Builders of model aircraft and small robots need a micro metal-gear servo: a unit that turns a control arm to a commanded angle and holds it there. It must survive blocked linkages and hard landings that strip plastic teeth. It goes through a standard cut-out in a thin wing or frame, takes the arms customers already own and runs from the receiver's supply. Use is dry; no water or dust rating is asked for. If the signal fails, the arm must not swing far enough to wreck the linkage.

We are a servo maker with moulding, turning, milling, grinding, pressing and heat-treatment shops, gear hobs from module 0.3 up, and electronics assembly. Suppliers offer castings, sintered and moulded metal, drawn stock, motors, bearings and sensors.

| Need | Target or limit |
|---|---|
| Volume | 200,000 a year |
| Stall torque at 6 V | 0.265 N m |
| Speed at 6 V | 600°/s |
| Commanded travel | 180° |
| Swing after signal failure | at most 110° each side of neutral |
| Steady load | 0.9 kg on a 10 mm arm |
| Side load from the arm at stall | 27 N |
| Free play at the arm | at most 1.5° |
| Mass with lead | at most 15 g |
| Depth below mounting face | at most 18 mm |
| Overall height | at most 32 mm |
| Mounting | 23.4 × 12.2 mm cut-out; two M2 screws 27.6 mm apart |
| Arms | 25-tooth spline, 4.7 mm across, M2 screw |
| Supply and plug | 4.8 to 6 V; three 0.64 mm square pins at 2.54 mm |
| Command | pulse, 1,520 µs at neutral, up to 333 Hz |
| Factory cost | at most €4 |

---

## What stall does inside an 11.6 mm body

The cut-out sets the body at 23.0 × 11.6 mm. Stall is the main load case: 0.265 N m at the output with 27 N sideways on the spline. The steady load is only 0.9 × 9.81 × 0.010 = 0.088 N m, a third of stall, so it is a question of motor heat.

A coreless motor would start faster, but the €4 aim points to a brushed iron-cored one. In a 10 × 8 × 12 mm can, a winding that draws 1.5 A gives 2 mN m at stall and 23,000 rpm free. Fuse, bridge and lead add up to 0.58 Ω to its 4 Ω, and each of four meshes takes 10%. At 215.5:1 the output would get 0.002 × 0.874 × 0.656 × 215.5 = 0.247 N m, 7% short.

So the same can is wound with 13% fewer turns of thicker wire. It draws 2 A and gives 2.3 mN m and 26,400 rpm. With 6% lost to drag, the speed target allows a ratio of 26,400 × 0.94 × 6 / 600 = 248. The winding's 3 Ω keep 84% of the voltage, so the torque target needs 0.265 / (0.0023 × 0.838 × 0.656) = 210. The gears' 215.5 lies between the two, with 3% to spare in torque.

## Reaching 216:1 between two axes

| Choice | Taken | Rejected, and why |
|---|---|---|
| Stages | four: 10:47, 11:47, 10:37, 10:29 = 215.5 | Three of 6:1 on 5.85 mm centres need module 0.17. Root stress in the last stage rises by about half, and a 10.4 mm wheel leaves 0.5 mm a side for wall and clearance. |
| Axes | gears stacked on the output axis and one pin | Four centres in a row take 23 mm before the end wheels; the gear room is 21.2 mm long. |
| Case | three pieces, split across the axes | Split lengthwise, every bearing seat would be made of two halves. |
| Output's lower end | thin steel spindle to a bush in the deck | A second bearing close under the first has a short span, so the arm's load levers harder on both. |

The modules are 0.2, 0.2, 0.25 and 0.3, rising with torque. The largest wheel is 9.74 mm over its tips, and its pocket leaves 0.67 mm of side wall.

The last mesh carries 0.265 / 0.00435 = 61 N along the pitch circle. Its flanks are at 25°, so the whole force is 67 N. Contact pressure is 0.418 × √(67 × 210,000 / (2.3 × 0.47)) ≈ 1,500 MPa, which calls for hardened steel. Root stress is highest at the third wheel, an estimated 450 MPa that is still to be tested.

## Holding the arm with one ball bearing

A 4 × 7 × 2 mm ball bearing sits in the turret, with a bronze bush 9 mm lower, centre to centre. One rolling bearing and a bush cost less than two rolling bearings. With arm and last-mesh loads in the same direction, the bearing sees 39 + 43 = 82 N; with them opposed, the bush sees 12 + 24 = 36 N. The second gear's tooth loads on the spindle partly cancel these and are left out. The bush then runs at 36 / (1.5 × 1.7) = 14 MPa.

The first wheel's tips pass 1.03 mm from the output axis, so whatever reaches the bush must be thin. At 1.47 mm diameter it bends at 36 × 4.75 / 0.312 = 550 MPa. Turned in one with a brass shaft it would yield; a hardened 100Cr6 spindle pressed into the shaft does not, since that steel yields only above 1,500 MPa. Its fatigue life at the edge of the press fit is still to be worked out.

The gear pin has the same problem. Between supports 6.9 mm apart, 67 N taken as a point load gives 98 N mm, or 620 MPa in 1.17 mm of the same steel.

A pull on the spline ends on a shoulder over the bearing's outer ring. A push takes up 0.15 mm, then passes through a nylon washer and the second gear to a collar on the deck.

## Measuring and limiting the angle

The potentiometer rides on the spindle's lower end, so the controller sees gear play. A sensor on an earlier shaft would miss it. Its hollow shaft floats in the body and grips a flat by a spring, so gear loads stay off the track.

A lug on the output wheel meets two ribs 100° each side of neutral. At stall it presses with 65 N on 0.9 × 1.0 mm, or 72 MPa. Moist PA6-GF30 breaks at about 110 MPa at room temperature; its strength in a warm case is still to be worked out.

## Materials and processes at 200,000 a year

| Pieces | Material | Process | What it asks of the shape |
|---|---|---|---|
| Three case pieces | PA6-GF30 | injection moulding | 0.55° draft, walls near 0.8 mm |
| Three compound gears | 42CrMo4 | metal injection moulding, reamed, hardened, ground underneath | filleted roots |
| Output wheel | 42CrMo4 | metal injection moulding, broached, hardened, ground | lug on one face |
| Motor pinion | brass C360 | turned from drawn pinion wire | teeth along its full length |
| Output shaft | brass C360 | turned from drawn splined rod | nothing wider than the spline |
| Gear pin, spindle | 100Cr6 | cut and pointed in a header, hardened, ground | one diameter from end to end |
| Board | FR4 | etched, placed, reflowed | 18 × 9.5 × 0.8 mm |
| Label | PET film | die-cut | a recess 0.1 mm deep in the top cover |

Each compound pinion starts at its wheel's face, where a hob has no run-out, and our hobs stop at module 0.3. Moulding makes both sets of teeth at once, and the volume pays for the tools.

The seats of motor and bush are cored small and reamed from the pin's seat, because module 0.2 gears need true centres.

Bought: motor, fuse, potentiometer, bearing, bush, washer, four 1 × 19 mm screws, plug, contacts and tie.

## Board and lead under the motor

The board lies beneath the motor, soldered to its tabs and to the potentiometer's three pins, so neither needs wires. A programmed controller times the pulse and drives an H-bridge. It limits motor heat by calculation. If the program hangs or the bridge fails, a blocked motor could go on taking 6 V × 1.7 A = 10 W and set the servo alight, so the red core feeds the board through a resettable fuse. This holds 0.75 A, above the 0.54 A that the steady load needs in the motor, and trips at 1.5 A. At 4.8 V a blocked motor draws only 1.3 A, and less as it heats up. At 6 V it too falls to 6 / (3.42 + 0.58) = 1.5 A once the winding is 36 K warmer, and then below. So at both voltages the fuse may depend on the warmth of the case to trip, and can't be relied on. Before release the supply needs a cut-out that opens by the motor's own heat, which isn't in the model yet. Whether it opens, and whether it passes a stall of 2 s, must then be tested; until then the risk of fire stands.

A new fuse can have less than its permitted 0.3 Ω. The controller therefore reads the voltage behind it and trims the drive at stall to 0.265 N m, to spare the teeth.

The three-core lead enters at the end and turns up behind a tongue of the middle case. A wall of the bottom cover squeezes it there by about a quarter, to keep a tug off the solder; the grip's holding force is to be tested. The notch is open to the base as well, so the lead can leave downward.

## Putting it together

1. Press bush and pin into the deck; glue in the motor with its pinion on.
2. Stack the three compound gears in grease. The collar keeps the second in place until the spindle arrives.
3. Lower in the output group, then the top cover.
4. At neutral, push on the potentiometer and glue it where the spindle centres it.
5. Solder the board, lay the lead, close the bottom cover and drive four screws from below. Then stick on the label and tie up the lead.

The same four screws open the case for new gears. Motor and potentiometer are glued and soldered, so they are not service parts.

## Check against the brief

| Target | Verdict |
|---|---|
| Blocked linkages, hard landings | Open: a blocked motor needs the heat cut-out, and the shock of a landing on teeth, pin and ribs must be worked out |
| Volume | To be tested: moulds, drawn stock and headers suit it, but the capacity for grinding and assembly is not worked out |
| 0.265 N m | To be tested: 0.272 calculated with the fuse in circuit and a cold winding, before the controller trims it to 0.265; 10 K warmer it falls short, so a stall that lasts needs a ratio nearer 248 |
| 600°/s | To be tested: 690 calculated |
| 180° travel | Met, with 10° spare at each end |
| Swing limit 110° | To be tested: the ribs stand at 100° and carry stall at room temperature, but heat and a hit at full speed are not worked out |
| 0.9 kg at 10 mm | To be tested for motor heat; about 0.1 N m is the estimated lasting limit |
| 27 N side load | To be tested: the bearing supplier must confirm 82 N |
| Free play 1.5° | To be tested: tooth backlash gives 0.7°, and 0.03 mm of play on each axis of the last mesh can add 0.4° apiece. That reaches the limit, so these fits must be worked out and perhaps tightened |
| Mass 15 g | To be weighed with the lead and the fitted board: 13 g is only an estimate |
| Depth 18 mm | Met, 16.1 mm over the screw heads |
| Height 32 mm | Met, 29.1 mm |
| Mounting | Met: 23.1 × 11.6 mm at the largest, ear holes 2.2 mm at 27.6 mm |
| Arms | Met: 25 teeth, 4.7 mm, M2 |
| Supply and plug | Plug met by the bought three-way socket; running from 4.8 to 6 V is to be tested with the board, once the heat cut-out is added, and stall torque falls with voltage |
| Command | To be tested with the controller's program |
| €4 | Not costed; served by the iron-cored motor, the single ball bearing, the moulded gears and the lack of seals |

The trade-offs I accept are thin walls beside the wheels and no sealing. The highly stressed small teeth stay open: if they fail their test, the third wheel needs a wider face.

design.py (build123d, millimetres) builds the pieces and their assembly, and ends with product, the parts list, where each made piece names the folder of its shop programs. Its other words: bodies: what moves as one, the first standing still; joins: how the copies of a body hold; joints: a tree, each at 0 in the pose drawn; couples: gears, screws, belts and cables; cables: drawn only; order: each copy with the way it comes from, and how far; show: about six seconds of the product at work; in_place: wound, tied or threaded where it sits; yearly: how many are made in a year; spec: the ratings, loads, sizes and flows of such a product; drives: what moves each axis; tools: tool points with their payload. Part 1 of 2:

FILE: design.py
import math
from collections import namedtuple

from build123d import *


# The servo's own frame: X along the body from the cable end to the motor end, Y across, Z from the base to the spline.

# Case
LENGTH, WIDTH = 23.0, 11.6  # at the lower seam, where the case is largest
LOWER_SEAM, UPPER_SEAM, FLAT_TOP = 5.6, 15.8, 20.7
DRAFT = 0.55
SLOPE = math.tan(math.radians(DRAFT))
CORNER, RIM, TOP_ROUND = 0.4, 0.3, 0.2  # chamfers of the four long edges and round the base; radius round the flat top
LEAD_IN, EDGE = 0.3, 0.15  # chamfers of shaft ends and seats; and of their mates, where the wall is too thin for more
FLOOR = 0.8
CEILING = FLAT_TOP - FLOOR
ROOM_L, ROOM_W = 21.4, 10.0  # inside, at the lower seam
GEAR_ROOM_L, GEAR_ROOM_W = 21.2, 9.8  # inside the top cover
DECK_UNDER, DECK_TOP = 14.6, 15.4
LIP_T, LIP_H, LIP_GAP, LIP_PLAY = 0.75, 0.5, 6.0, 0.05  # the lip that locates the top cover

# Axes
CENTRES = 5.85
OUTPUT_X, PIN_X = -CENTRES, 0.0
MOTOR_X = 5.7

# Ears: for M2 screws, beside a 23.4 x 12.2 cut-out
EAR_SPAN, EAR_T, EAR_CORNER = 31.5, 1.4, 0.9
EAR_PITCH, EAR_HOLE = 27.6, 2.2
EAR_SLOT, EAR_MOUTH, EAR_FLARE = 1.1, 2.2, 0.55

# Turret
TURRET_D, TURRET_DRAFT, SHOULDER, TURRET_ROUND = 11.4, 2, 24.4, 0.25  # at its foot it runs out into the sides and the end of the case
RING_D, RING_TOP, SHAFT_HOLE = 8.8, 25.0, 4.85
LOBE_D, LOBE_BLEND, BOSS_D, BOSS_TOP = 6.3, 0.8, 2.1, 25.3
TURRET_ROOM_D, LOBE_ROOM_D, LOBE_CEILING = 9.4, 4.4, 21.85
SOCKET_D, CORING_TOP, RELIEF_D, RELIEF = 2.5, 23.6, 5.6, 0.1
LABEL_L, LABEL_W, LABEL_T, LABEL_CORNER, LABEL_X = 6.1, 10.2, 0.1, 0.5, 6.95  # it lies flush in a recess

# Case screws, 1 x 19 thread-forming
SCREW_X, SCREW_Y = 10.35, 4.65
SCREWS = [(i * SCREW_X, j * SCREW_Y) for i in (-1, 1) for j in (-1, 1)]
SCREW_D, HEAD_D, HEAD_H, RECESS, RECESS_D = 1.0, 1.9, 0.83, 0.55, 2.2
SCREW_L, SCREW_HOLE, PILOT_D, PILOT_DEPTH, POST_D = 19.0, 1.1, 0.8, 4.3, 2.5

# Cable exit and gate in the bottom cover
NOTCH_W, NOTCH_L, TONGUE_END = 3.8, 2.3, 2.5
# The lead turns up behind the tongue, which is dovetailed into the notch, and a wall of the bottom cover clamps it there
GRIP_GAP, GRIP_TOP, DOVETAIL = 0.85, 5.0, 0.5
GRIP_X = -ROOM_L / 2 + GRIP_GAP
DIMPLE_X, DIMPLE_D, DIMPLE_DEPTH, GATE_D = 1.3, 1.9, 0.3, 0.8

# Board
BOARD_L, BOARD_W, BOARD_T, BOARD_X, BOARD_Z, BOARD_CORNER = 18.0, 9.5, 0.8, 0.35, 1.8, 1.2
BOARD_PLAY = 0.15  # over its ledges; it lies against the keys, soldered on the motor's tabs and the potentiometer's pins
BOARD_TOP = BOARD_Z + BOARD_T
FUSE_L, FUSE_W, FUSE_T, FUSE_X = 3.2, 1.6, 0.6, -6.2  # size 1206, on top of the board beside the red core's hole
MOTOR_BOSS_HOLE, TAB_HOLE, WIRE_HOLE, SENSOR_HOLE = 3.3, 1.25, 0.7, 0.8
LEAD_PAD_X, LEAD_PAD_PITCH, SENSOR_Y, SENSOR_PITCH = -3.05, 2.1, -3.1, 1.6
RIB_T, LEDGE_W, KEY_PITCH, MOTOR_RIB_PITCH, PEG_H = 0.9, 1.2, 3.0, 3.6, 0.8
MOTOR_WALL_H, PIN_POST_D, PIN_POST_H = 4.0, 2.6, 2.1

# Motor: size M10 flat can
MOTOR_D, MOTOR_FLATS, MOTOR_L, MOTOR_CAP = 10.0, 8.0, 12.0, 1.2
MOTOR_BOSS_D, MOTOR_BOSS_H, MOTOR_SHAFT, MOTOR_TAB_Y, MOTOR_TAB_W = 3.0, 0.6, 1.0, 3.2, 1.0
ARMATURE_D, ARMATURE_L = 5.8, 7.0
SEAT_PLAY = 0.02  # on diameter, in the reamed seat of the motor's boss
GLUE_GAP = 0.1  # across the bodies of motor and potentiometer

# The output's lower bearing: a flanged bush in a boss under the deck
BUSH_BORE, BUSH_D, BUSH_L, FLANGE_D, FLANGE_T, BUSH_Z = 1.5, 3.0, 2.0, 4.0, 0.5, 13.3
BUSH_BOSS_D = 5.8
DECK_SEATS = [(MOTOR_X, DECK_UNDER, MOTOR_BOSS_D + SEAT_PLAY, EDGE), (OUTPUT_X, BUSH_Z + FLANGE_T, BUSH_D, LEAD_IN)]  # x, mouth, diameter, chamfer

# Potentiometer: it lies against the bush's boss, and its hollow shaft rides on the end of the output's spindle
POT_D, POT_FLATS, POT_H, POT_Z = 8.8, 8.0, 3.4, BUSH_Z - RELIEF
POT_HUB_D, POT_DISC_D, POT_DISC_T, POT_FLOAT = 3.2, 6.0, 0.8, 0.2
POT_GRIP, POT_PRELOAD = 0.01, 0.03  # of the flatted hole on the spindle: on diameter, and at the sprung flat
POT_PIN, POT_PIN_END, POT_COMB_T, POT_COMB_END = 0.4, 1.2, 1.0, 4.6

# Gear train: involute, and in the last stage with 25 degree flanks, for thick roots
Gear = namedtuple("Gear", "module teeth pressure shift thinning")
Stage = namedtuple("Stage", "pinion wheel")
ROOT_FILLET, TOOTH_CHAMFER = 0.38, 0.2  # in modules; at the end of a pinion, where its wheel slides into mesh
RUNNING_PLAY, PIN_BORE, PIN_L, PIN_FOOT = 0.03, 1.2, 11.0, 13.3
PIN_D = PIN_BORE - RUNNING_PLAY
PIN_SEAT, PIN_END_PLAY = PIN_D - 0.01, 0.2
WHEEL_GAP, END_PLAY = 0.2, 0.15  # between the faces of two wheels; between a gear and the case


def involute(angle):
    return math.tan(angle) - angle


def stage(module, pinion, wheel, centres, degrees=20, shift=0.42, backlash=0.04):
    """A pinion shifted against undercut, and the wheel that meets it at that centre distance. The backlash comes off the wheel."""
    pressure = math.radians(degrees)
    working = math.acos(module * (pinion + wheel) / 2 * math.cos(pressure) / centres)
    both = (pinion + wheel) * (involute(working) - involute(pressure)) / (2 * math.tan(pressure))
    return Stage(Gear(module, pinion, pressure, shift, 0), Gear(module, wheel, pressure, round(both - shift, 3), backlash))


STAGES = [stage(0.2, 10, 47, MOTOR_X - PIN_X), stage(0.2, 11, 47, CENTRES), stage(0.25, 10, 37, CENTRES, shift=0.46),
          stage(0.3, 10, 29, CENTRES, degrees=25, shift=0.25, backlash=0.035)]
RATIOS = [s.wheel.teeth / s.pinion.teeth for s in STAGES]  # 215.5 : 1 in all
MOTOR_PINION_Z, MOTOR_PINION_H, MOTOR_PINION_BORE = 15.35, 1.4, 0.985  # pressed on until the ram meets the shaft's end
FIRST_FACE, SECOND_FACE, THIRD_FACE, OUTPUT_FACE = 0.7, 0.7, 1.2, 2.3
FIRST_Z = DECK_TOP + END_PLAY
SECOND_Z = FIRST_Z + FIRST_FACE + WHEEL_GAP
THIRD_Z = SECOND_Z + SECOND_FACE + WHEEL_GAP
FIRST_H, SECOND_H, THIRD_H = THIRD_Z - FIRST_Z, THIRD_Z + THIRD_FACE + WHEEL_GAP - SECOND_Z, LOBE_CEILING - END_PLAY - THIRD_Z
WASHER_D, WASHER_T = 2.8, 0.15
# The collar on the deck that carries the second gear and the output's thrust; it is open toward the first wheel
COLLAR_BORE, COLLAR_D, COLLAR_GAP = 3.2, 4.8, 120
PILOT_RECESS_D, PILOT_RECESS = COLLAR_D + 0.2, 0.2  # under the second gear: it keeps the gear in place until the spindle comes

# Output: 25-tooth servo spline of 4.7 mm, with an M2 arm screw
SPLINE_D, SPLINE_ROOT, SPLINE_TEETH, SPLINE_L, SPLINE_TIP, SPLINE_CHAMFER = 4.7, 4.2, 25, 3.1, 28.8, 0.4
NECK_D = 4.15
ARM_SCREW, ARM_SCREW_DEPTH, TAP_DRILL, TAP_DRILL_DEPTH = 2.0, 4.5, 1.6, 5.4
WHEEL_Z = SECOND_Z + SECOND_H + WASHER_T
OUTPUT_Z = WHEEL_Z + END_PLAY  # the shaft's foot
BEARING_BORE, BEARING_D, BEARING_H, BEARING_Z, BEARING_SPLIT = 4.0, 7.0, 2.0, 22.3, 4.9  # MR74
JOURNAL_D, BEARING_SEAT = BEARING_BORE + 0.006, BEARING_D + RUNNING_PLAY  # k5; a slip fit, since the load stands still on the outer ring
HUB_D, HUB_BORE, HUB_FLAT, PRESS = 4.9, 3.8, 1.5, 0.02
SPINDLE_D, SPINDLE_L, SPINDLE_FLAT, SPINDLE_FLAT_L = BUSH_BORE - RUNNING_PLAY, 12.0, 0.45, 2.7
SPINDLE_SEAT, SPINDLE_SEAT_L, SPINDLE_DRILL = SPINDLE_D - 0.015, 3.2, 1.35
SPINDLE_Z = OUTPUT_Z + SPINDLE_SEAT_L + LEAD_IN - (SPINDLE_D - SPINDLE_DRILL) / 2 - SPINDLE_L  # its chamfer stops on the end of the reamed seat
TRAVEL, OVERTRAVEL = 90, 10  # to each side of neutral
ARM_RADIUS = 10  # where the user's arm takes the rated load
LUG_HALF, STOP_SPAN = 14, 30  # degrees
LUG_H, STOP_Z = BEARING_Z - RELIEF - WHEEL_Z - OUTPUT_FACE, WHEEL_Z + OUTPUT_FACE + RELIEF

# Lead, plug and tie, in the product's frame
WIRE_D = 1.2
PLUG_L, PLUG_W, PLUG_T, PLUG_PITCH = 13.6, 7.8, 2.5, 2.54  # JR socket for 0.64 mm square pins
PLUG_GRIP_L, PLUG_GRIP_T, PLUG_KEY = 4.7, 2.9, 0.6
WINDOW_X, WINDOW_L, WINDOW_DEPTH, LANCE_L, LANCE_W = 3.4, 3.9, 0.55, 2.3, 1.3
CAVITY, CONTACT, CONTACT_X, CONTACT_BOX, CONTACT_L, PIN_ENTRY = 1.8, 1.7, 0.7, 4.2, 11.0, 0.9
PLUG_AT, PLUG_HEADING = (0.2, -26.8), -22
COIL_AT, COIL_HEADING = (29.7, -29.4), 12
FAR_LOOP, FAR_R, NEAR_LOOP, NEAR_R, WAIST = 9.3, 4.3, 9.1, 3.5, 2.0
TIE_D, TIE_PITCH, TIE_TURNS = 1.4, 1.9, 2.25
COIL_Z = TIE_D + 1.5 * WIRE_D

UP = (Align.CENTER, Align.CENTER, Align.MIN)
DOWN = (Align.CENTER, Align.CENTER, Align.MAX)


def polar(radius, degrees):
    return radius * math.cos(math.radians(degrees)), radius * math.sin(math.radians(degrees))


def tip_radius(gear):
    return gear.module * (gear.teeth / 2 + 1 + gear.shift)


def gear_plan(gear):
    """The outline of a spur gear, with a tooth on +X: involute flanks, radial under the base circle, and filleted roots."""
    module, teeth, pressure, shift, thinning = gear
    base, tip, root = module * teeth / 2 * math.cos(pressure), tip_radius(gear), module * (teeth / 2 - 1.25 + shift)
    at_base = (math.pi / 2 + 2 * shift * math.tan(pressure) - thinning / module) / teeth + involute(pressure)

    def half_tooth(radius):
        return math.degrees(at_base - involute(math.acos(min(base / radius, 1))))

    # The fillet touches the flank at the radius toe, and the root circle at the angle heel
    blend = ROOT_FILLET * module
    centre = root + blend
    toe = math.sqrt(centre ** 2 - blend ** 2)
    if toe < base:
        heel = half_tooth(base) + math.degrees(math.asin(blend / centre))
    else:
        toe, heel = math.hypot(base, math.sqrt(centre ** 2 - base ** 2) - blend), half_tooth(centre) + math.degrees(blend / base)
    start, crest, pitch = max(base, toe), half_tooth(tip), 360 / teeth
    radii = [start + (tip - start) * share for share in (0, 0.1, 0.3, 0.6, 1)]
    with BuildSketch() as plan:
        with BuildLine():
            for middle in (k * pitch for k in range(teeth)):
                for side in (-1, 1):
                    Spline(*[polar(r, middle + side * half_tooth(r)) for r in radii])
                    if toe < base:
                        Line(polar(toe, middle + side * half_tooth(toe)), polar(base, middle + side * half_tooth(base)))
                    RadiusArc(polar(toe, middle + side * half_tooth(toe)), polar(root, middle + side * heel), side * blend)
                ThreePointArc(polar(tip, middle - crest), polar(tip, middle), polar(tip, middle + crest))
                ThreePointArc(polar(root, middle + heel), polar(root, middle + pitch / 2), polar(root, middle + pitch - heel))
        make_face()
    return plan.sketch


def pinion_teeth(gear, height):
    """The teeth of a pinion, chamfered at the top."""
    crest = tip_radius(gear)
    with BuildPart() as teeth:
        extrude(gear_plan(gear), height)
        with Locations((0, 0, height)):
            Cone(crest - TOOTH_CHAMFER + height, crest - TOOTH_CHAMFER, height, align=DOWN, mode=Mode.INTERSECT)
    return teeth.part


def spline_corners():
    """The serration of the output spline: flat crests and roots, straight flanks."""
    tooth = ((SPLINE_ROOT, -0.42), (SPLINE_D, -0.12), (SPLINE_D, 0.12), (SPLINE_ROOT, 0.42))
    return [polar(d / 2, 360 * (k + share) / SPLINE_TEETH) for k in range(SPLINE_TEETH) for d, share in tooth]


def flatted_plan(diameter, flat):
    """A circle with one flat, that far from its centre on +X."""
    with BuildSketch() as plan:
        Circle(diameter / 2)
        split(bisect_by=Plane.YZ.offset(flat), keep=Keep.BOTTOM)
    return plan.sketch


def sector_plan(inner, outer, start, end):
    with BuildSketch() as plan:
        with BuildLine():
            CenterArc((0, 0), outer, start, end - start)
            Line(polar(outer, end), polar(inner, end))
            ThreePointArc(polar(inner, end), polar(inner, (start + end) / 2), polar(inner, start))
            Line(polar(inner, start), polar(outer, start))
        make_face()
    return plan.sketch


def case_plan(z):
    """The outside of the case at that height."""
    lean = abs(z - LOWER_SEAM) * SLOPE
    with BuildSketch(Plane.XY.offset(z)) as plan:
        Rectangle(LENGTH - 2 * lean, WIDTH - 2 * lean)
        chamfer(plan.vertices(), CORNER)
    return plan.sketch


def room_plan(z, length, width, inset=0.0):
    """The inside of the case, between the four screw posts."""
    with BuildSketch(Plane.XY.offset(z)) as plan:
        Rectangle(length - 2 * inset, width - 2 * inset)
        with Locations(*SCREWS):
            Circle(POST_D / 2 + inset, mode=Mode.SUBTRACT)
    return plan.sketch


def lower_room_plan():
    """The inside at the lower seam, scooped in both side walls for the motor's can."""
    with BuildSketch() as plan:
        with Locations((MOTOR_X, 0)):
            Circle((MOTOR_D + GLUE_GAP) / 2 + (DECK_UNDER - LOWER_SEAM) * SLOPE)
            Rectangle(MOTOR_FLATS, WIDTH, mode=Mode.INTERSECT)
        add(room_plan(0, ROOM_L, ROOM_W))
    return plan.sketch


def tongue_plan(play):
    """The tongue's dovetail in the end wall, less that play at each side."""
    outer, inner = NOTCH_W / 2 - play, NOTCH_W / 2 + DOVETAIL - play
    with BuildSketch() as plan:
        Polygon((-LENGTH / 2, outer), (-LENGTH / 2, -outer), (-ROOM_L / 2, -inner), (-ROOM_L / 2, inner), align=None)
    return plan.sketch


def top_skin():
    """The outside of the top cover: turret and lobe, box, ears, ring and boss, and the label's recess."""
    turret_foot = FLAT_TOP - 2 * TOP_ROUND
    with BuildPart() as box:
        extrude(case_plan(UPPER_SEAM), FLAT_TOP - UPPER_SEAM, taper=DRAFT)
        fillet(box.edges().group_by(Axis.Z)[-1], TOP_ROUND)
    with BuildPart() as skin:
        with BuildSketch(Plane.XY.offset(turret_foot)):
            with Locations((OUTPUT_X, 0)):
                Circle(TURRET_D / 2)
        extrude(amount=SHOULDER - turret_foot, taper=TURRET_DRAFT)
        with BuildSketch(Plane.XY.offset(turret_foot)):
            with Locations(((OUTPUT_X + PIN_X) / 2, 0)):
                SlotCenterToCenter(CENTRES, LOBE_D)
        extrude(amount=SHOULDER - turret_foot, taper=TURRET_DRAFT)
        upright = skin.edges().filter_by_position(Axis.Z, turret_foot + RIM, SHOULDER - RIM)
        fillet(upright.filter_by_position(Axis.X, (OUTPUT_X + PIN_X) / 2, PIN_X - RIM), LOBE_BLEND)
        fillet(skin.edges().group_by(Axis.Z)[-1], TURRET_ROUND)
        extrude(case_plan(UPPER_SEAM), RING_TOP - UPPER_SEAM, taper=DRAFT, mode=Mode.INTERSECT)
        add(box.part)
        with BuildSketch(Plane.XY.offset(UPPER_SEAM)) as ears:
            Rectangle(EAR_SPAN, WIDTH - 2 * (UPPER_SEAM - LOWER_SEAM) * SLOPE)
            chamfer(ears.vertices(), EAR_CORNER)
        extrude(amount=EAR_T, taper=DRAFT)
        with BuildSketch(Plane.XY.offset(UPPER_SEAM)):
            with PolarLocations(EAR_PITCH / 2, 2):
                tip = (EAR_SPAN - EAR_PITCH) / 2
                Circle(EAR_HOLE / 2)
                side = [(0, EAR_SLOT / 2), (tip - EAR_FLARE, EAR_SLOT / 2), (tip, EAR_MOUTH / 2)]
                Polygon(*[(x, -y) for x, y in side], *side[::-1], align=None)
        extrude(amount=EAR_T, mode=Mode.SUBTRACT)
        for x, diameter, top in ((OUTPUT_X, RING_D, RING_TOP), (PIN_X, BOSS_D, BOSS_TOP)):
            with BuildSketch(Plane.XY.offset(SHOULDER)):
                with Locations((x, 0)):
                    Circle(diameter / 2)
            extrude(amount=top - SHOULDER, taper=2 * DRAFT)
            fillet(skin.edges().group_by(Axis.Z)[-1], TURRET_ROUND / 2)
        with BuildSketch(Plane.XY.offset(FLAT_TOP)):
            with Locations((LABEL_X, 0)):
                RectangleRounded(LABEL_L + 2 * RELIEF, LABEL_W + 2 * RELIEF, LABEL_CORNER + RELIEF)
        extrude(amount=-LABEL_T, mode=Mode.SUBTRACT)
    return skin.part


def make_top_cover():
    stop = 180 - TRAVEL - OVERTRAVEL - LUG_HALF
    with BuildPart() as cover:
        add(top_skin())
        extrude(room_plan(UPPER_SEAM, GEAR_ROOM_L, GEAR_ROOM_W), CEILING - UPPER_SEAM, taper=DRAFT, mode=Mode.SUBTRACT)
        # Room for the first two wheels in the walls
        for x, pair, top in ((PIN_X, STAGES[0], SECOND_Z), (OUTPUT_X, STAGES[1], THIRD_Z)):
            with Locations((x, 0, UPPER_SEAM)):
                Cylinder(tip_radius(pair.wheel) + END_PLAY, top + END_PLAY - UPPER_SEAM, align=UP, mode=Mode.SUBTRACT)
        # Rooms for the output wheel and the last pinion
        with BuildSketch(Plane.XY.offset(CEILING)):
            with Locations((OUTPUT_X, 0)):
                Circle(TURRET_ROOM_D / 2)
        extrude(amount=BEARING_Z - CEILING, taper=DRAFT, mode=Mode.SUBTRACT)
        with BuildSketch(Plane.XY.offset(CEILING)):
            with Locations(((OUTPUT_X + PIN_X) / 2, 0)):
                SlotCenterToCenter(CENTRES, LOBE_ROOM_D)
        extrude(amount=LOBE_CEILING - CEILING, taper=DRAFT, mode=Mode.SUBTRACT)
        # Seat of the MR74 bearing, its shoulder clear of the inner ring, and the hole for the spline
        seat, shoulder = BEARING_SEAT / 2, BEARING_Z + BEARING_H
        with BuildSketch(Plane.XZ.shift_origin((OUTPUT_X, 0, 0))):
            Polygon((0, BEARING_Z), (seat + LEAD_IN, BEARING_Z), (seat, BEARING_Z + LEAD_IN), (seat, shoulder), (RELIEF_D / 2, shoulder),
                    (SHAFT_HOLE / 2, shoulder + EDGE), (SHAFT_HOLE / 2, RING_TOP), (0, RING_TOP), align=None)
        revolve(axis=Axis((OUTPUT_X, 0, 0), (0, 0, 1)), mode=Mode.SUBTRACT)
        # The two stop ribs, and between them a pad that backs the pin's socket
        for start, span, end in ((stop - STOP_SPAN, STOP_SPAN, STOP_Z), (-stop, STOP_SPAN, STOP_Z), (-stop + 1, 2 * stop - 2, LOBE_CEILING)):
            with BuildSketch(Plane.XY.offset(BEARING_Z + LEAD_IN)):
                with Locations((OUTPUT_X, 0)):
                    add(sector_plan(seat + RELIEF / 2, TURRET_ROOM_D / 2 + RELIEF, start, start + span))
            extrude(amount=end - BEARING_Z - LEAD_IN, taper=DRAFT)
        # The pin's socket, and the coring round it
        with BuildSketch(Plane.XY.offset(LOBE_CEILING)):
            with Locations((PIN_X, 0)):
                add(sector_plan(SOCKET_D / 2, LOBE_ROOM_D / 2 - 0.05, -110, 110))
        extrude(amount=CORING_TOP - LOBE_CEILING, taper=DRAFT, mode=Mode.SUBTRACT)
        with Locations(Location((PIN_X, 0, LOBE_CEILING), (180, 0, 0))):
            CounterSinkHole(PIN_BORE / 2, PIN_BORE / 2 + LEAD_IN, PIN_FOOT + PIN_L + PIN_END_PLAY - LOBE_CEILING, 90)
        with Locations(*[Location((x, y, UPPER_SEAM), (180, 0, 0)) for x, y in SCREWS]):
            CounterSinkHole(PILOT_D / 2, SCREW_HOLE / 2, PILOT_DEPTH, 60)
    return cover.part


def make_middle_case():
    rise = DECK_UNDER - LOWER_SEAM
    key_face = POT_FLATS / 2 + GLUE_GAP / 2 + rise * SLOPE  # at the seam; the draft closes them on the flats
    rib_face = MOTOR_X + MOTOR_FLATS / 2 + GLUE_GAP / 2 + rise * SLOPE
    keys = [(OUTPUT_X + i * KEY_PITCH / 2, j) for i in (-1, 1) for j in (-1, 1)]
    with BuildPart() as case:
        extrude(case_plan(LOWER_SEAM), UPPER_SEAM - LOWER_SEAM, taper=DRAFT)
        # The room under the deck, with four ribs that key the potentiometer and two behind the motor
        with BuildSketch(Plane.XY.offset(LOWER_SEAM)):
            add(lower_room_plan())
            with Locations(*[(x, side * (key_face + 1)) for x, side in keys]):
                Rectangle(RIB_T, 2, mode=Mode.SUBTRACT)
            with Locations((rib_face + 1, 0)), GridLocations(0, MOTOR_RIB_PITCH, 1, 2):
                Rectangle(2, RIB_T, mode=Mode.SUBTRACT)
        extrude(amount=rise, taper=DRAFT, mode=Mode.SUBTRACT)
        # The ribs run on into the bottom cover and locate it; the four keys hold the board down
        key_back, rib_back = ROOM_W / 2 - LIP_PLAY, ROOM_L / 2 - LIP_PLAY
        with BuildSketch(Plane.XY.offset(LOWER_SEAM)):
            with Locations(*[(x, side * (key_face + key_back) / 2) for x, side in keys]):
                Rectangle(RIB_T, key_back - key_face)
        extrude(amount=BOARD_TOP - LOWER_SEAM, taper=DRAFT)
        chamfer([edge for edge in case.edges().filter_by(Axis.X).group_by(Axis.Z)[0] if abs(edge.center().Y) > (key_face + key_back) / 2], LEAD_IN)
        with BuildSketch(Plane.XY.offset(LOWER_SEAM)):
            with Locations(((rib_face + rib_back) / 2, 0)), GridLocations(0, MOTOR_RIB_PITCH, 1, 2):
                Rectangle(rib_back - rib_face, RIB_T)
        extrude(amount=-PEG_H, taper=DRAFT)
        chamfer(case.edges().filter_by(Axis.Y).filter_by_position(Axis.Z, LOWER_SEAM - PEG_H, LOWER_SEAM - PEG_H / 2).group_by(Axis.X)[-1], LEAD_IN)
        # The tongue that closes the cable notch, a step proud of the end wall, and chamfered where the lead turns round it
        with BuildSketch(Plane.XY.offset(LOWER_SEAM)):
            add(tongue_plan(LIP_PLAY))
            with Locations((-LENGTH / 2, 0)):
                Rectangle(2 * RELIEF, NOTCH_W - 2 * LIP_PLAY)
        extrude(amount=TONGUE_END - LOWER_SEAM, taper=DRAFT)
        chamfer(case.edges().group_by(Axis.Z)[0].sort_by(Axis.X)[-1], LEAD_IN)
        # The boss for the bush, which is also the potentiometer's seat
        with BuildSketch(Plane.XY.offset(DECK_UNDER)):
            with Locations((OUTPUT_X, 0)):
                Circle(BUSH_BOSS_D / 2)
        extrude(amount=POT_Z - DECK_UNDER, taper=DRAFT)
        with Locations((OUTPUT_X, 0, POT_Z)):
            Cylinder(FLANGE_D / 2 + RELIEF, BUSH_Z + FLANGE_T - POT_Z, align=UP, mode=Mode.SUBTRACT)
        # The motor's inner wall, and the post for the gear pin
        with BuildSketch(Plane.XY.offset(DECK_UNDER)):
            with Locations((MOTOR_X - (MOTOR_FLATS + GLUE_GAP + RIB_T) / 2, 0)):
                Rectangle(RIB_T, ROOM_W + RIB_T / 2)
        extrude(amount=-MOTOR_WALL_H, taper=DRAFT)
        with BuildSketch(Plane.XY.offset(DECK_UNDER)):
            with Locations((PIN_X, 0)):
                Circle(PIN_POST_D / 2)
        extrude(amount=-PIN_POST_H, taper=DRAFT)
        # The lip, open beside the first gear, and the well that the gears stand in
        extrude(room_plan(UPPER_SEAM, GEAR_ROOM_L, GEAR_ROOM_W, LIP_PLAY), LIP_H, taper=2 * DRAFT)
        chamfer(case.edges().group_by(Axis.Z)[-1], LEAD_IN)
        with BuildSketch(Plane.XY.offset(UPPER_SEAM + LIP_H)):
            add(room_plan(0, GEAR_ROOM_L, GEAR_ROOM_W, LIP_PLAY + LIP_T))
            with Locations((PIN_X, 0)):
                Rectangle(LIP_GAP, 2 * (tip_radius(STAGES[0].wheel) + END_PLAY))
        extrude(amount=DECK_TOP - UPPER_SEAM - LIP_H, taper=2 * DRAFT, mode=Mode.SUBTRACT)
        # The collar under the second gear, the pad under the first, and the seats of pin, motor and bush
        with BuildSketch(Plane.XY.offset(DECK_TOP)):
            with Locations((OUTPUT_X, 0)):
                add(sector_plan(COLLAR_BORE / 2, COLLAR_D / 2, COLLAR_GAP / 2, 360 - COLLAR_GAP / 2))
        extrude(amount=SECOND_Z + PILOT_RECESS - DECK_TOP, taper=DRAFT)
        with Locations((PIN_X, 0, DECK_TOP)):
            Cone(PIN_POST_D / 2 + EDGE, PIN_POST_D / 2, FIRST_Z - DECK_TOP, align=UP)
        with Locations((PIN_X, 0, FIRST_Z)):
            CounterSinkHole(PIN_SEAT / 2, PIN_SEAT / 2 + LEAD_IN, FIRST_Z - PIN_FOOT, 90)
        for x, mouth, diameter, lead_in in DECK_SEATS:
            with Locations(Location((x, 0, mouth), (180, 0, 0))):
                CounterSinkHole(diameter / 2, diameter / 2 + lead_in, DECK_TOP - mouth, 90)
        with Locations(*[(x, y, UPPER_SEAM) for x, y in SCREWS]):
            Hole(SCREW_HOLE / 2, UPPER_SEAM - LOWER_SEAM)
    return case.part


def make_bottom_cover():
    with BuildPart() as cover:
        extrude(case_plan(LOWER_SEAM), -LOWER_SEAM, taper=DRAFT)
        chamfer(cover.edges().group_by(Axis.Z)[0], RIM)
        with BuildSketch(Plane.XY.offset(LOWER_SEAM)):
            add(lower_room_plan())
        extrude(amount=FLOOR - LOWER_SEAM, taper=DRAFT, mode=Mode.SUBTRACT)
        # Ledges for the board, under the keys and under the motor
        with BuildSketch(Plane.XY.offset(FLOOR)):
            with Locations((OUTPUT_X, 0), (MOTOR_X, 0)), GridLocations(KEY_PITCH, ROOM_W, 2, 2):
                Rectangle(RIB_T, LEDGE_W)
        extrude(amount=BOARD_Z - BOARD_PLAY - FLOOR, taper=DRAFT)
        # The wall between the screw posts that clamps the lead against the tongue; its chamfer slides up the lead as the case closes
        with BuildSketch(Plane.XY.offset(FLOOR)):
            with Locations((GRIP_X + FLOOR / 2, 0)):
                Rectangle(FLOOR, 2 * SCREW_Y)
        wall = extrude(amount=GRIP_TOP - FLOOR, taper=DRAFT, mode=Mode.PRIVATE)
        add(wall.chamfer(LEAD_IN, None, wall.edges().group_by(Axis.Z)[-1].filter_by(Axis.Y)))
        # The cable notch, through the end wall and stepped in the base, and the dovetail for the tongue
        with Locations((-LENGTH / 2, 0, 0)):
            Box(2 * (GRIP_X + LENGTH / 2), NOTCH_W, LOWER_SEAM, align=UP, mode=Mode.SUBTRACT)
            Box(2 * NOTCH_L, NOTCH_W, FLOOR / 2, align=UP, mode=Mode.SUBTRACT)
        with BuildSketch(Plane.XY.offset(LOWER_SEAM)):
            add(tongue_plan(0))
            with Locations((-ROOM_L / 2, 0)):
                Rectangle(GRIP_GAP / 2, NOTCH_W + 2 * DOVETAIL, align=(Align.MIN, Align.CENTER))
        extrude(amount=TONGUE_END - RELIEF - LOWER_SEAM, taper=DRAFT, mode=Mode.SUBTRACT)
        # Recesses for the screw heads, open to the corners
        with BuildSketch():
            with Locations(*[(x + math.copysign(RECESS_D / 2, x), y + math.copysign(RECESS_D / 2, y)) for x, y in SCREWS]):
                RectangleRounded(2 * RECESS_D, 2 * RECESS_D, RECESS_D / 2)
        extrude(amount=RECESS, mode=Mode.SUBTRACT)
        with Locations(*[(x, y, LOWER_SEAM) for x, y in SCREWS]):
            Hole(SCREW_HOLE / 2)
        # The gate's dimple, with the pip that the sprue leaves, and a pad behind it
        with Locations((DIMPLE_X, 0, FLOOR)):
            Cone(DIMPLE_D, DIMPLE_D / 2, DIMPLE_DEPTH, align=UP)
        with Locations((DIMPLE_X, 0, 0)):
            Cone(DIMPLE_D / 2, DIMPLE_D / 2 - RELIEF, DIMPLE_DEPTH, align=UP, mode=Mode.SUBTRACT)
            Cone(GATE_D / 2, GATE_D / 2 + RELIEF / 2, DIMPLE_DEPTH, align=UP)
    return cover.part


def make_label():
    with BuildPart() as label:
        with BuildSketch():
            RectangleRounded(LABEL_L, LABEL_W, LABEL_CORNER)
        extrude(amount=LABEL_T)
    return label.part


def compound_gear(wheel, face, pinion, height, bore, recess=0.0):
    # Wheel and pinion are one metal moulding, since the smallest hob is module 0.3
    with BuildPart() as gear:
        extrude(gear_plan(wheel), face)
        add(pinion_teeth(pinion, height))
        if recess:
            Cone(PILOT_RECESS_D / 2 + recess, PILOT_RECESS_D / 2, recess, align=UP, mode=Mode.SUBTRACT)
        with Locations(Location((0, 0, recess), (180, 0, 0)), (0, 0, height)):
            CounterSinkHole(bore / 2, bore / 2 + EDGE, height, 60)
    return gear.part


def make_first_gear():
    return compound_gear(STAGES[0].wheel, FIRST_FACE, STAGES[1].pinion, FIRST_H, PIN_BORE)


def make_second_gear():
    return compound_gear(STAGES[1].wheel, SECOND_FACE, STAGES[2].pinion, SECOND_H, BUSH_BORE, PILOT_RECESS)


def make_third_gear():
    return compound_gear(STAGES[2].wheel, THIRD_FACE, STAGES[3].pinion, THIRD_H, PIN_BORE)


def make_motor_pinion():
    with BuildPart() as pinion:
        add(pinion_teeth(STAGES[0].pinion, MOTOR_PINION_H))
        with Locations(Rot(180, 0, 0)):
            CounterSinkHole(MOTOR_PINION_BORE / 2, MOTOR_PINION_BORE / 2 + EDGE, MOTOR_PINION_H, 90)
    return pinion.part


def make_gear_pin():
    with BuildPart() as pin:
        Cylinder(PIN_D / 2, PIN_L, align=UP)
        chamfer(pin.edges().filter_by(GeomType.CIRCLE), LEAD_IN)
    return pin.part


def make_output_spindle():
    """It carries the second gear, runs in the bush, and turns the potentiometer by the flat at its lower end."""
    with BuildPart() as spindle:
        Cylinder(SPINDLE_D / 2, SPINDLE_L, align=UP)
        chamfer(spindle.edges().filter_by(GeomType.CIRCLE), LEAD_IN)
        with Locations((SPINDLE_FLAT, 0, 0)):
            Box(1, SPINDLE_D, SPINDLE_FLAT_L, align=(Align.MIN, Align.CENTER, Align.MIN), mode=Mode.SUBTRACT)
    return spindle.part


def flatted_hole(diameter, flat, length):
    """A hole with one flat, from z = 0 up, with a lead-in all round its upper mouth."""
    with BuildPart() as hole:
        extrude(flatted_plan(diameter, flat), length)
        loft([Pos(0, 0, length - LEAD_IN) * flatted_plan(diameter, flat), Pos(0, 0, length) * flatted_plan(diameter + 2 * LEAD_IN, flat + LEAD_IN)])
    return hole.part


def make_output_wheel():
    """The last wheel, with a hub under the bearing's inner ring and the lug that meets the stop ribs."""
    wheel = STAGES[3].wheel
    with BuildPart() as gear:
        extrude(gear_plan(wheel), OUTPUT_FACE)
        with BuildSketch(Plane.XY.offset(OUTPUT_FACE)):
            add(sector_plan(HUB_BORE / 2, tip_radius(wheel), -LUG_HALF, LUG_HALF))
        extrude(amount=LUG_H)
        Cylinder(HUB_D / 2, BEARING_Z - WHEEL_Z, align=UP)
        add(flatted_hole(HUB_BORE, HUB_FLAT, BEARING_Z - WHEEL_Z), mode=Mode.SUBTRACT)
    return gear.part


def make_output_shaft():
    # Cut from drawn splined rod and pressed into its wheel, since no hob reaches a spline beside a wheel
    length, seat_l = SPLINE_TIP - OUTPUT_Z, BEARING_Z - OUTPUT_Z
    seat, journal, neck, crest = (HUB_BORE + PRESS) / 2, JOURNAL_D / 2, NECK_D / 2, SPLINE_D / 2
    spline_foot = length - SPLINE_L
    with BuildPart() as shaft:
        with BuildSketch():
            Polygon(*spline_corners(), align=None)
        extrude(amount=length)
        with BuildSketch(Plane.XZ):
            Polygon((0, 0), (seat - LEAD_IN, 0), (seat, LEAD_IN), (seat, seat_l), (journal, seat_l + LEAD_IN), (journal, seat_l + BEARING_H),
                    (neck, seat_l + BEARING_H + RELIEF), (neck, spline_foot), (crest + 0.05, spline_foot + crest + 0.05 - neck),
                    (crest + 0.05, length - SPLINE_CHAMFER - 0.05), (crest - SPLINE_CHAMFER, length), (0, length), align=None)
        revolve(axis=Axis.Z, mode=Mode.INTERSECT)
        with Locations((HUB_FLAT + PRESS / 2, 0, 0)):
            Box(1, HUB_BORE, seat_l, align=(Align.MIN, Align.CENTER, Align.MIN), mode=Mode.SUBTRACT)
        # M2 for the arm screw; from the other end, the spindle's seat, drilled through to it
        point = TAP_DRILL / 2 / math.tan(math.radians(59))
        with BuildSketch(Plane.XZ):
            Polygon((0, length - TAP_DRILL_DEPTH - point), (TAP_DRILL / 2, length - TAP_DRILL_DEPTH), (TAP_DRILL / 2, length - ARM_SCREW_DEPTH),
                    (ARM_SCREW / 2, length - ARM_SCREW_DEPTH), (ARM_SCREW / 2, length - RELIEF), (ARM_SCREW / 2 + RELIEF, length), (0, length), align=None)
        revolve(axis=Axis.Z, mode=Mode.SUBTRACT)
        Hole(SPINDLE_DRILL / 2)
        with Locations(Rot(180, 0, 0)):
            CounterSinkHole(SPINDLE_SEAT / 2, SPINDLE_SEAT / 2 + EDGE, SPINDLE_SEAT_L, 90)
    return shaft.part


def make_board():
    with BuildPart() as board:
        with BuildSketch() as outline:
            with Locations((BOARD_X, 0)):
                Rectangle(BOARD_L, BOARD_W)
            chamfer(outline.vertices(), BOARD_CORNER)
            with Locations((MOTOR_X, 0)):
                Circle(MOTOR_BOSS_HOLE / 2, mode=Mode.SUBTRACT)
                with GridLocations(0, 2 * MOTOR_TAB_Y, 1, 2):
                    Circle(TAB_HOLE / 2, mode=Mode.SUBTRACT)
            with Locations((LEAD_PAD_X, 0)), GridLocations(0, LEAD_PAD_PITCH, 1, 3):
                Circle(WIRE_HOLE / 2, mode=Mode.SUBTRACT)
            with Locations((OUTPUT_X, SENSOR_Y)), GridLocations(SENSOR_PITCH, 0, 3, 1):
                Circle(SENSOR_HOLE / 2, mode=Mode.SUBTRACT)
        extrude(amount=BOARD_T)
    return board.part


# Bought pieces


def ring(bore, outside, height):
    with BuildPart() as part:
        Cylinder(outside / 2, height, align=UP)
        Hole(bore / 2)
    return part.part


def make_thrust_washer():
    return ring(BUSH_BORE, WASHER_D, WASHER_T)


def make_spindle_bush():
    """Its outside is made oversize, to be pressed into a reamed seat."""
    with BuildPart() as bush:
        Cylinder((BUSH_D + PRESS) / 2, BUSH_L, align=UP)
        chamfer(bush.edges().sort_by(Axis.Z)[-1], EDGE)
        Cylinder(FLANGE_D / 2, FLANGE_T, align=UP)
        with Locations((0, 0, BUSH_L)):
            CounterSinkHole(BUSH_BORE / 2, BUSH_BORE / 2 + LEAD_IN, BUSH_L, 90)
    return bush.part


def make_bearing_inner_ring():
    return ring(BEARING_BORE, BEARING_SPLIT, BEARING_H)


def make_bearing_outer_ring():
    with BuildPart() as outer:
        add(ring(BEARING_SPLIT + 0.06, BEARING_D, BEARING_H))
        chamfer(outer.edges().filter_by(GeomType.CIRCLE).group_by(SortBy.RADIUS)[-1], RELIEF)
        with Locations((0, 0, 0), (0, 0, BEARING_H)):
            Cylinder(BEARING_D / 2 - 0.4, 2 * RELIEF, mode=Mode.SUBTRACT)
    return outer.part


def make_motor():
    """The can and its brush cap; the front face is z = 0."""
    with BuildPart() as motor:
        with BuildSketch():
            Circle(MOTOR_D / 2)
            Rectangle(MOTOR_FLATS, MOTOR_D + 1, mode=Mode.INTERSECT)
        extrude(amount=-MOTOR_L)
        chamfer(motor.edges().group_by(Axis.Z)[-1], RIM)
        with Locations((0, 0, -MOTOR_L / 2)):
            Cylinder(MOTOR_BOSS_D / 2, MOTOR_L + 2 * MOTOR_BOSS_H)
            Cylinder(ARMATURE_D / 2 + 0.2, MOTOR_L - 2 * MOTOR_CAP, mode=Mode.SUBTRACT)
        with Locations((0, 0, -MOTOR_L)), GridLocations(0, 2 * MOTOR_TAB_Y, 1, 2):
            Box(MOTOR_TAB_W, 0.25, BOARD_T + 0.6, align=DOWN)
        chamfer(motor.edges().group_by(Axis.Z)[0].filter_by(Axis.Y), LEAD_IN)
        chamfer(motor.edges().sort_by(Axis.Z)[-1], RELIEF)
        with Locations((0, 0, MOTOR_BOSS_H)):
            Cylinder((MOTOR_SHAFT + RUNNING_PLAY) / 2, MOTOR_L + MOTOR_BOSS_H, align=DOWN, mode=Mode.SUBTRACT)
    return motor.part


def make_motor_rotor():
    with BuildPart() as rotor:
        with Locations((0, 0, -MOTOR_L + 0.05)):
            Cylinder(MOTOR_SHAFT / 2, MOTOR_L - 0.05 + MOTOR_PINION_Z + MOTOR_PINION_H - DECK_UNDER, align=UP)
        chamfer(rotor.edges().sort_by(Axis.Z)[-1], EDGE)
        with Locations((0, 0, -MOTOR_L / 2)):
            Cylinder(MOTOR_SHAFT, MOTOR_L - 2 * MOTOR_CAP - 0.1)
        with Locations((0, 0, -MOTOR_CAP - 0.4)):
            Cylinder(ARMATURE_D / 2, ARMATURE_L, align=DOWN)
    return rotor.part


def make_potentiometer():
    """The body, with three long pins and the comb that keeps them in line; the face that lies on the boss is z = 0."""
    with BuildPart() as pot:
        with BuildSketch():
            Circle(POT_D / 2)
            Rectangle(POT_D + 1, POT_FLATS, mode=Mode.INTERSECT)
        extrude(amount=-POT_H)
        chamfer(pot.edges().group_by(Axis.Z)[-1], LEAD_IN)
        with Locations((0, SENSOR_Y, -POT_H)):
            Box(2 * SENSOR_PITCH + POT_COMB_T, POT_COMB_T, POT_Z - POT_H - POT_COMB_END, align=DOWN)
            with GridLocations(SENSOR_PITCH, 0, 3, 1):
                Cylinder(POT_PIN / 2, POT_Z - POT_H - POT_PIN_END, align=DOWN)
        chamfer(pot.edges().group_by(Axis.Z)[0], EDGE)
        # The hollow shaft floats in it, so that no load of the output reaches the track
        with Locations((0, 0, -POT_H / 2)):
            Cylinder(POT_DISC_D / 2 + POT_FLOAT, POT_DISC_T + 2 * POT_FLOAT, mode=Mode.SUBTRACT)
        Hole((POT_HUB_D + RELIEF) / 2)
    return pot.part


def make_potentiometer_shaft():
    """The hollow shaft with the wiper's disc. A slot behind the flat of its hole makes that a spring, which bears on the spindle without play."""
    length, flat = POT_H - 2 * POT_FLOAT, SPINDLE_FLAT - POT_PRELOAD
    with BuildPart() as shaft:
        with Locations((0, 0, -POT_H / 2)):
            Cylinder(POT_DISC_D / 2, POT_DISC_T)
            Cylinder(POT_HUB_D / 2, length)
        with Locations((0, 0, POT_FLOAT - POT_H)):
            add(flatted_hole(SPINDLE_D - POT_GRIP, flat, length), mode=Mode.SUBTRACT)
        with Locations((flat + 0.5, 0, -POT_H / 2)):
            Box(0.3, SPINDLE_D, length, mode=Mode.SUBTRACT)
    return shaft.part


def make_fuse():
    with BuildPart() as fuse:
        Box(FUSE_L, FUSE_W, FUSE_T, align=UP)
    return fuse.part


def make_case_screw():
    with BuildPart() as screw:
        Cylinder(HEAD_D / 2, HEAD_H, align=UP)
        fillet(screw.edges().sort_by(Axis.Z)[-1], HEAD_H / 2)
        with BuildSketch(Plane.XZ):
            Polygon((0, 0), (0, -SCREW_L), (0.1, -SCREW_L), (SCREW_D / 2, 0.8 * SCREW_D - SCREW_L), (SCREW_D / 2, 0), align=None)
        revolve(axis=Axis.Z)
        with BuildSketch(Plane.XZ, Plane.YZ):
            Polygon((-0.15, 0.25), (0.15, 0.25), (0.6, HEAD_H), (-0.6, HEAD_H), align=None)
        extrude(amount=0.14, both=True, mode=Mode.SUBTRACT)
    return screw.part


def make_plug_housing():
    """X runs from the mating face to the wires, the latch side is y = 0, and the three ways lie along Z."""
    ways = [(k - 1) * PLUG_PITCH for k in range(3)]
    corner = (Align.MIN, Align.MIN, Align.CENTER)
    with BuildPart() as housing:
        Box(PLUG_L - PLUG_GRIP_L, PLUG_T, PLUG_W, align=corner)
        chamfer(housing.edges().filter_by(Axis.X).group_by(Axis.Y)[-1], PLUG_KEY)
        chamfer(housing.faces().sort_by(Axis.X)[0].edges(), LEAD_IN)
        with Locations((PLUG_L - PLUG_GRIP_L, 0, 0)):
            Box(PLUG_GRIP_L, PLUG_GRIP_T, PLUG_W, align=corner)
        with BuildSketch():
            Polygon((WINDOW_X, 0), (WINDOW_X + WINDOW_L, 0), (WINDOW_X + WINDOW_L, WINDOW_DEPTH / 2), (WINDOW_X + WINDOW_L - LANCE_L, WINDOW_DEPTH),
                    (WINDOW_X, WINDOW_DEPTH), align=None)
        extrude(amount=PLUG_W / 2, both=True, mode=Mode.SUBTRACT)
        with Locations(*[(CONTACT_X, (PLUG_T - CAVITY) / 2, z) for z in ways]):
            Box(PLUG_L, CAVITY, CAVITY, align=corner, mode=Mode.SUBTRACT)
        with Locations(*[(WINDOW_X, 0, z) for z in ways]):
            Box(WINDOW_L, WINDOW_DEPTH, CAVITY, align=corner, mode=Mode.SUBTRACT)
        with BuildSketch(Plane.YZ):
            with Locations(*[(PLUG_T / 2, z) for z in ways]):
                Rectangle(PIN_ENTRY + CONTACT_X, PIN_ENTRY + CONTACT_X)
        extrude(amount=CONTACT_X, taper=26.5, mode=Mode.SUBTRACT)
        # Three lances, which catch behind the contacts' boxes
        root, free = WINDOW_X + WINDOW_L + 0.2, WINDOW_X + WINDOW_L - LANCE_L
        with BuildSketch(*[Plane.XY.offset(z) for z in ways]):
            Polygon((free, 0.3), (free + 0.6, 0.05), (root, 0), (root, 0.35), (free + 0.9, 0.45), (free, 0.85), align=None)
        extrude(amount=LANCE_W / 2, both=True)
    return housing.part


def make_plug_contact():
    """The box that takes the pin, its strap, and the crimp barrel."""
    along = (Align.MIN, Align.CENTER, Align.CENTER)
    with BuildPart() as contact:
        Box(CONTACT_BOX, CONTACT, CONTACT, align=along)
        chamfer(contact.edges().filter_by(Axis.X), 0.3)
        with Locations((CONTACT_BOX - 1.3, -CONTACT / 2, 0)):
            Box(0.4, 0.3, CONTACT, align=along, mode=Mode.SUBTRACT)
        with Locations((CONTACT_BOX, 0.3, 0)):
            Box(CONTACT_L - CONTACT_BOX - 2, 0.9, 1.3, align=along)
        with BuildSketch(Plane.YZ.offset(CONTACT_L)):
            Circle(CONTACT / 2)
        extrude(amount=-3)
        with BuildSketch(Plane.YZ.offset(CONTACT_L)):
            Circle(WIRE_D / 2 + 0.05)
        extrude(amount=-1.5, mode=Mode.SUBTRACT)
        Box(CONTACT_BOX - 0.2, 0.65, 0.65, align=along, mode=Mode.SUBTRACT)
    return contact.part


def make_tie():
    """Coated wire, wound round the six strands of the lead; X runs along them."""
    wide, high, steps = 3 * WIRE_D + TIE_D / 2, COIL_Z - TIE_D / 2, 16
    turns = [k / steps - TIE_TURNS / 2 for k in range(round(TIE_TURNS * steps) + 1)]

    def full(turn):
        return 1.12 * math.sin(2 * math.pi * turn) + 0.12 * math.sin(6 * math.pi * turn)

    with BuildPart() as tie:
        with BuildLine() as path:
            Spline(*[(t * TIE_PITCH, wide * full(t), high * full(t - 0.25)) for t in turns])
        with BuildSketch(Plane(path.line @ 0, z_dir=path.line % 0)):
            Circle(TIE_D / 2)
        sweep(path=path.line)
    return tie.part


# Places

SERVO = Pos(0, 0, WIDTH / 2) * Plane.YZ.location
PLUG = Pos(*PLUG_AT, PLUG_W / 2) * Rot(0, 0, PLUG_HEADING)
COIL = Pos(*COIL_AT, COIL_Z) * Rot(0, 0, COIL_HEADING)


def on_axis(x, z, turn=0.0):
    return SERVO * Pos(x, 0, z) * Rot(0, 0, turn)


def point(frame, *at):
    return [round(v, 3) for v in (frame * Pos(*at)).position]


def in_mesh(pair, wheel_turn, toward):
    """The turn of a pinion that lies in that direction from its wheel, for their teeth to mesh."""
    return toward + 180 + (180 + (toward - wheel_turn) * pair.wheel.teeth) / pair.pinion.teeth


OUTPUT_TURN = 180  # at neutral the lug points to the cable end
THIRD_TURN = in_mesh(STAGES[3], OUTPUT_TURN, 0)
SECOND_TURN = in_mesh(STAGES[2], THIRD_TURN, 180)
FIRST_TURN = in_mesh(STAGES[1], SECOND_TURN, 0)
MOTOR_TURN = in_mesh(STAGES[0], FIRST_TURN, 0)


def mark(frame, at, way):
    """A point of a cable with its direction, both given in that frame."""
    ahead = (frame * Pos(*way)).position - frame.position
    return ["case", point(frame, *at), [round(v, 3) for v in ahead.normalized()]]


def loop(end, middle, half, start, lift):
    """One loop of the wound lead, from the tie and back. end: 1 far, -1 near; it leaves at middle + start * half."""
    reach, radius = (FAR_LOOP, FAR_R - 2.5 * WIRE_D + half) if end > 0 else (NEAR_LOOP, NEAR_R - 1.5 * WIRE_D + half)
    flare = 1.8 * (radius - half) / (reach - WAIST)
    out = [(WAIST, half, 1, 0), ((WAIST + reach) / 2, (half + radius) / 2, 1, flare)]
    out += [(reach + polar(radius, a)[0], polar(radius, a)[1], *polar(1, a - 90)) for a in (90, 45)]
    both = out + [(reach + radius, 0, 0, -1)] + [(u, -v, -du, dv) for u, v, du, dv in out[::-1]]
    return [mark(COIL, (end * u, middle + start * v, lift), (end * du, start * dv, 0)) for u, v, du, dv in both]


def lead(core):
    """One core of the flat lead (1 brown, 0 red, -1 orange), from its hole in the board, in a slack arch and down through the grip, to its contact in the plug."""
    lift, gripped, floor = core * WIRE_D, GRIP_X - GRIP_GAP / 2, Location()
    exit_z, arch, spread = WIDTH / 2 + lift, (LEAD_PAD_X - gripped) / 2, core * LEAD_PAD_PITCH
    way = [mark(SERVO, (LEAD_PAD_X, spread, z), (0, 0, 1)) for z in (BOARD_TOP, GRIP_TOP)]
    way += [mark(SERVO, (gripped + arch, (lift + spread) / 2, GRIP_TOP + arch), (-1, (lift - spread) / (2 * arch), 0))]
    way += [mark(SERVO, (gripped, lift, z), (0, 0, -1)) for z in (GRIP_TOP, TONGUE_END + LEAD_IN)]
    way += [mark(SERVO, (-LENGTH / 2, lift, TONGUE_END / 2 - 0.3), (-1, 0, -0.6))]
    way += [mark(floor, (0.0, -14.8, exit_z), (-0.15, -1, 0)), mark(floor, (1.1, -18.1, exit_z - 0.3), (0.65, -0.75, -0.1)),
            mark(floor, (5.6, -22.9, exit_z - 1.0), (0.75, -0.65, -0.1)), mark(floor, (11.0, -26.2, exit_z - 1.8), (0.95, -0.25, -0.1))]
    beside = NEAR_R - WIRE_D
    way += [mark(COIL, (-NEAR_LOOP, beside + 2 * WIRE_D, lift), (1, -0.25, 0))]
    way += loop(1, 0, 2.5 * WIRE_D, 1, lift) + loop(-1, -WIRE_D, 1.5 * WIRE_D, -1, lift) + loop(1, 0, 0.5 * WIRE_D, 1, lift)
    way += loop(-1, -WIRE_D, 0.5 * WIRE_D, 1, lift) + loop(1, 0, 1.5 * WIRE_D, -1, lift)
    way += [mark(COIL, (-NEAR_LOOP, beside + WIRE_D, lift), (-1, -0.05, 0))]
    way += [mark(PLUG, (PLUG_L + 2.4, PLUG_T / 2 + 1.3, core * PLUG_PITCH * 0.85 - 0.2), (-0.7, -0.7, 0.2 * core + 0.1)),
            mark(PLUG, (PLUG_L - 0.4, PLUG_T / 2, core * PLUG_PITCH), (-1, -0.05, 0)),
            mark(PLUG, (CONTACT_X + CONTACT_L - 1.4, PLUG_T / 2, core * PLUG_PITCH), (-1, 0, 0))]
    return way

if __name__ == "__main__":
    screw, contact = make_case_screw(), make_plug_contact()
    assembly = Compound(children=[
        SERVO * make_middle_case(),  # Middle case-1
        SERVO * make_top_cover(),  # Top cover-1
        SERVO * make_bottom_cover(),  # Bottom cover-1
        on_axis(LABEL_X, FLAT_TOP - LABEL_T) * make_label(),  # Label-1
        *[SERVO * Pos(x, y, RECESS) * Rot(180, 0, 0) * screw for x, y in SCREWS],  # Case screw
        on_axis(PIN_X, PIN_FOOT) * make_gear_pin(),  # Gear pin-1
        on_axis(MOTOR_X, DECK_UNDER) * make_motor(),  # Motor-1
        on_axis(MOTOR_X, DECK_UNDER) * make_motor_rotor(),  # Motor rotor-1
        on_axis(MOTOR_X, MOTOR_PINION_Z, MOTOR_TURN) * make_motor_pinion(),  # Motor pinion-1
        on_axis(PIN_X, FIRST_Z, FIRST_TURN) * make_first_gear(),  # First gear-1
        on_axis(OUTPUT_X, SECOND_Z, SECOND_TURN) * make_second_gear(),  # Second gear-1
        on_axis(PIN_X, THIRD_Z, THIRD_TURN) * make_third_gear(),  # Third gear-1
        on_axis(OUTPUT_X, SECOND_Z + SECOND_H) * make_thrust_washer(),  # Thrust washer-1
        on_axis(OUTPUT_X, WHEEL_Z, OUTPUT_TURN) * make_output_wheel(),  # Output wheel-1
        on_axis(OUTPUT_X, OUTPUT_Z, OUTPUT_TURN) * make_output_shaft(),  # Output shaft-1
        on_axis(OUTPUT_X, SPINDLE_Z, OUTPUT_TURN) * make_output_spindle(),  # Output spindle-1
        on_axis(OUTPUT_X, BUSH_Z) * make_spindle_bush(),  # Spindle bush-1
        on_axis(OUTPUT_X, BEARING_Z) * make_bearing_inner_ring(),  # Bearing inner ring-1
        on_axis(OUTPUT_X, BEARING_Z) * make_bearing_outer_ring(),  # Bearing outer ring-1
        on_axis(OUTPUT_X, POT_Z) * make_potentiometer(),  # Potentiometer-1
        on_axis(OUTPUT_X, POT_Z, OUTPUT_TURN) * make_potentiometer_shaft(),  # Potentiometer shaft-1
        on_axis(0, BOARD_Z) * make_board(),  # Board-1
        on_axis(FUSE_X, BOARD_TOP) * make_fuse(),  # Fuse-1
        PLUG * make_plug_housing(),  # Plug housing-1
        *[PLUG * Pos(CONTACT_X, PLUG_T / 2, core * PLUG_PITCH) * contact for core in (1, 0, -1)],  # Plug contact
        COIL * make_tie(),  # Tie-1
    ])

NYLON, GEAR_STEEL, BRASS, BLACK = "PA6-GF30", "alloy steel 42CrMo4", "brass C360", "#2b2c2f plastic"
MOTOR = "brushed DC motor M10, 6 V 2 A at stall, 26400 rpm, 2.3 mN m"
FUSE = "resettable fuse 1206, holds 0.75 A, trips at 1.5 A, at most 0.3 ohm, 13 V"
POTENTIOMETER = "rotary potentiometer 5 kOhm linear, 210 degrees, hollow shaft with a sprung flat, long pins"
BEARING = "ball bearing MR74, open, 4 x 7 x 2"
SOCKET = "JR servo plug, 3 ways at 2.54 mm, 3 A, with crimp contacts"
ALONG, BACK = [1, 0, 0], [-1, 0, 0]  # toward the spline, and toward the base


def hinge(name, moves, x, z, **more):
    return {"name": name, "type": "hinge", "on": "case", "moves": moves, "at": point(SERVO, x, 0, z), "axis": ALONG, **more}


product = {
    "name": "Micro digital metal-gear servo",
    "yearly": 200000,
    "pieces": {
        "Top cover": {"folder": "top_cover", "material": NYLON, "finish": BLACK},
        "Middle case": {"folder": "middle_case", "material": NYLON, "finish": BLACK},
        "Bottom cover": {"folder": "bottom_cover", "material": NYLON, "finish": BLACK},
        "Label": {"folder": "label", "material": "PET", "finish": "#ee6a64 plastic"},
        "Gear pin": {"folder": "gear_pin", "material": "bearing steel 100Cr6", "finish": "steel"},
        "Motor pinion": {"folder": "motor_pinion", "material": BRASS, "finish": "brass"},
        "First gear": {"folder": "first_gear", "material": GEAR_STEEL, "finish": "steel"},
        "Second gear": {"folder": "second_gear", "material": GEAR_STEEL, "finish": "steel"},
        "Third gear": {"folder": "third_gear", "material": GEAR_STEEL, "finish": "steel"},
        "Output wheel": {"folder": "output_wheel", "material": GEAR_STEEL, "finish": "steel"},
        "Output shaft": {"folder": "output_shaft", "material": BRASS, "finish": "brass"},
        "Output spindle": {"folder": "output_spindle", "material": "bearing steel 100Cr6", "finish": "steel"},
        "Board": {"folder": "board", "material": "FR4", "finish": "green plastic"},
        "Case screw": {"bought": "TAPPING 1x19", "finish": "nickel"},
        "Thrust washer": {"bought": "nylon thrust washer 1.5 x 2.8 x 0.15", "material": "PA6", "finish": "white plastic", "grams": 0.001},
        "Spindle bush": {"bought": "oil-filled flanged bush 1.5 x 3 x 2, flange 4 x 0.5", "material": "sintered bronze", "finish": "bronze", "grams": 0.09},
        "Bearing inner ring": {"bought": BEARING, "material": "bearing steel 100Cr6", "finish": "steel", "grams": 0.08},
        "Bearing outer ring": {"bought": BEARING, "material": "bearing steel 100Cr6", "finish": "steel", "grams": 0.18},
        "Motor": {"bought": MOTOR, "material": "steel", "finish": "zinc steel", "grams": 2.5},
        "Motor rotor": {"bought": MOTOR, "material": "steel", "finish": "copper", "grams": 0.9},
        "Potentiometer": {"bought": POTENTIOMETER, "material": "PBT-GF30", "finish": "#5fae6a plastic", "grams": 0.55},
        "Potentiometer shaft": {"bought": POTENTIOMETER, "material": "acetal (POM)", "finish": "white plastic", "grams": 0.05},
        "Fuse": {"bought": FUSE, "material": "FR4", "finish": BLACK, "grams": 0.01},
        "Plug housing": {"bought": SOCKET, "material": "PA6", "finish": BLACK, "grams": 0.17},
        "Plug contact": {"bought": SOCKET, "material": "phosphor bronze", "finish": "gold", "grams": 0.06},
        "Tie": {"bought": "twist tie, PVC-coated wire 1.4 mm", "material": "PVC", "finish": "black plastic", "grams": 0.2},
    },
    "bodies": {
        "case": ["Middle case-1"],
        # The washer floats on the spindle; it is counted with the output
        "output": ["Output shaft-1", "Output wheel-1", "Output spindle-1", "Bearing inner ring-1", "Potentiometer shaft-1", "Thrust washer-1"],
        "third gear": ["Third gear-1"],
        "second gear": ["Second gear-1"],
        "first gear": ["First gear-1"],
        "rotor": ["Motor rotor-1", "Motor pinion-1"],
    },
    "joins": [
        # The pin is a light push fit that only locates: the closed case holds it between the floors of its sockets
        ["Gear pin-1", "Middle case-1", "press"],
        ["Spindle bush-1", "Middle case-1", "press"],
        ["Motor pinion-1", "Motor rotor-1", "press"],
        ["Output wheel-1", "Output shaft-1", "press"],
        ["Bearing inner ring-1", "Output shaft-1", "press"],
        ["Output spindle-1", "Output shaft-1", "press"],
        ["Potentiometer shaft-1", "Output spindle-1", "press"],
        ["Motor-1", "Middle case-1", "glue"],
        ["Potentiometer-1", "Middle case-1", "glue"],
        ["Board-1", "Motor-1", "solder"],
        ["Board-1", "Potentiometer-1", "solder"],
        ["Fuse-1", "Board-1", "solder"],
        ["Label-1", "Top cover-1", "glue"],
    ],
    "joints": [
        # The output runs in the ball bearing and the bush. A pull ends on the cover's shoulder over the outer ring;
        # a push goes through washer and second gear into the deck's collar, and the outer ring slides back when it ends.
        # The range is the controller's; the lug meets its ribs OVERTRAVEL beyond each end
        hinge("output", "output", OUTPUT_X, BEARING_Z + BEARING_H / 2, range=[-TRAVEL, TRAVEL]),
        hinge("third gear", "third gear", PIN_X, THIRD_Z + THIRD_H / 2),
        # It runs on the spindle, which itself turns with the output
        hinge("second gear", "second gear", OUTPUT_X, SECOND_Z + SECOND_H / 2),
        hinge("first gear", "first gear", PIN_X, FIRST_Z + FIRST_H / 2),
        hinge("rotor", "rotor", MOTOR_X, DECK_UNDER),
    ],
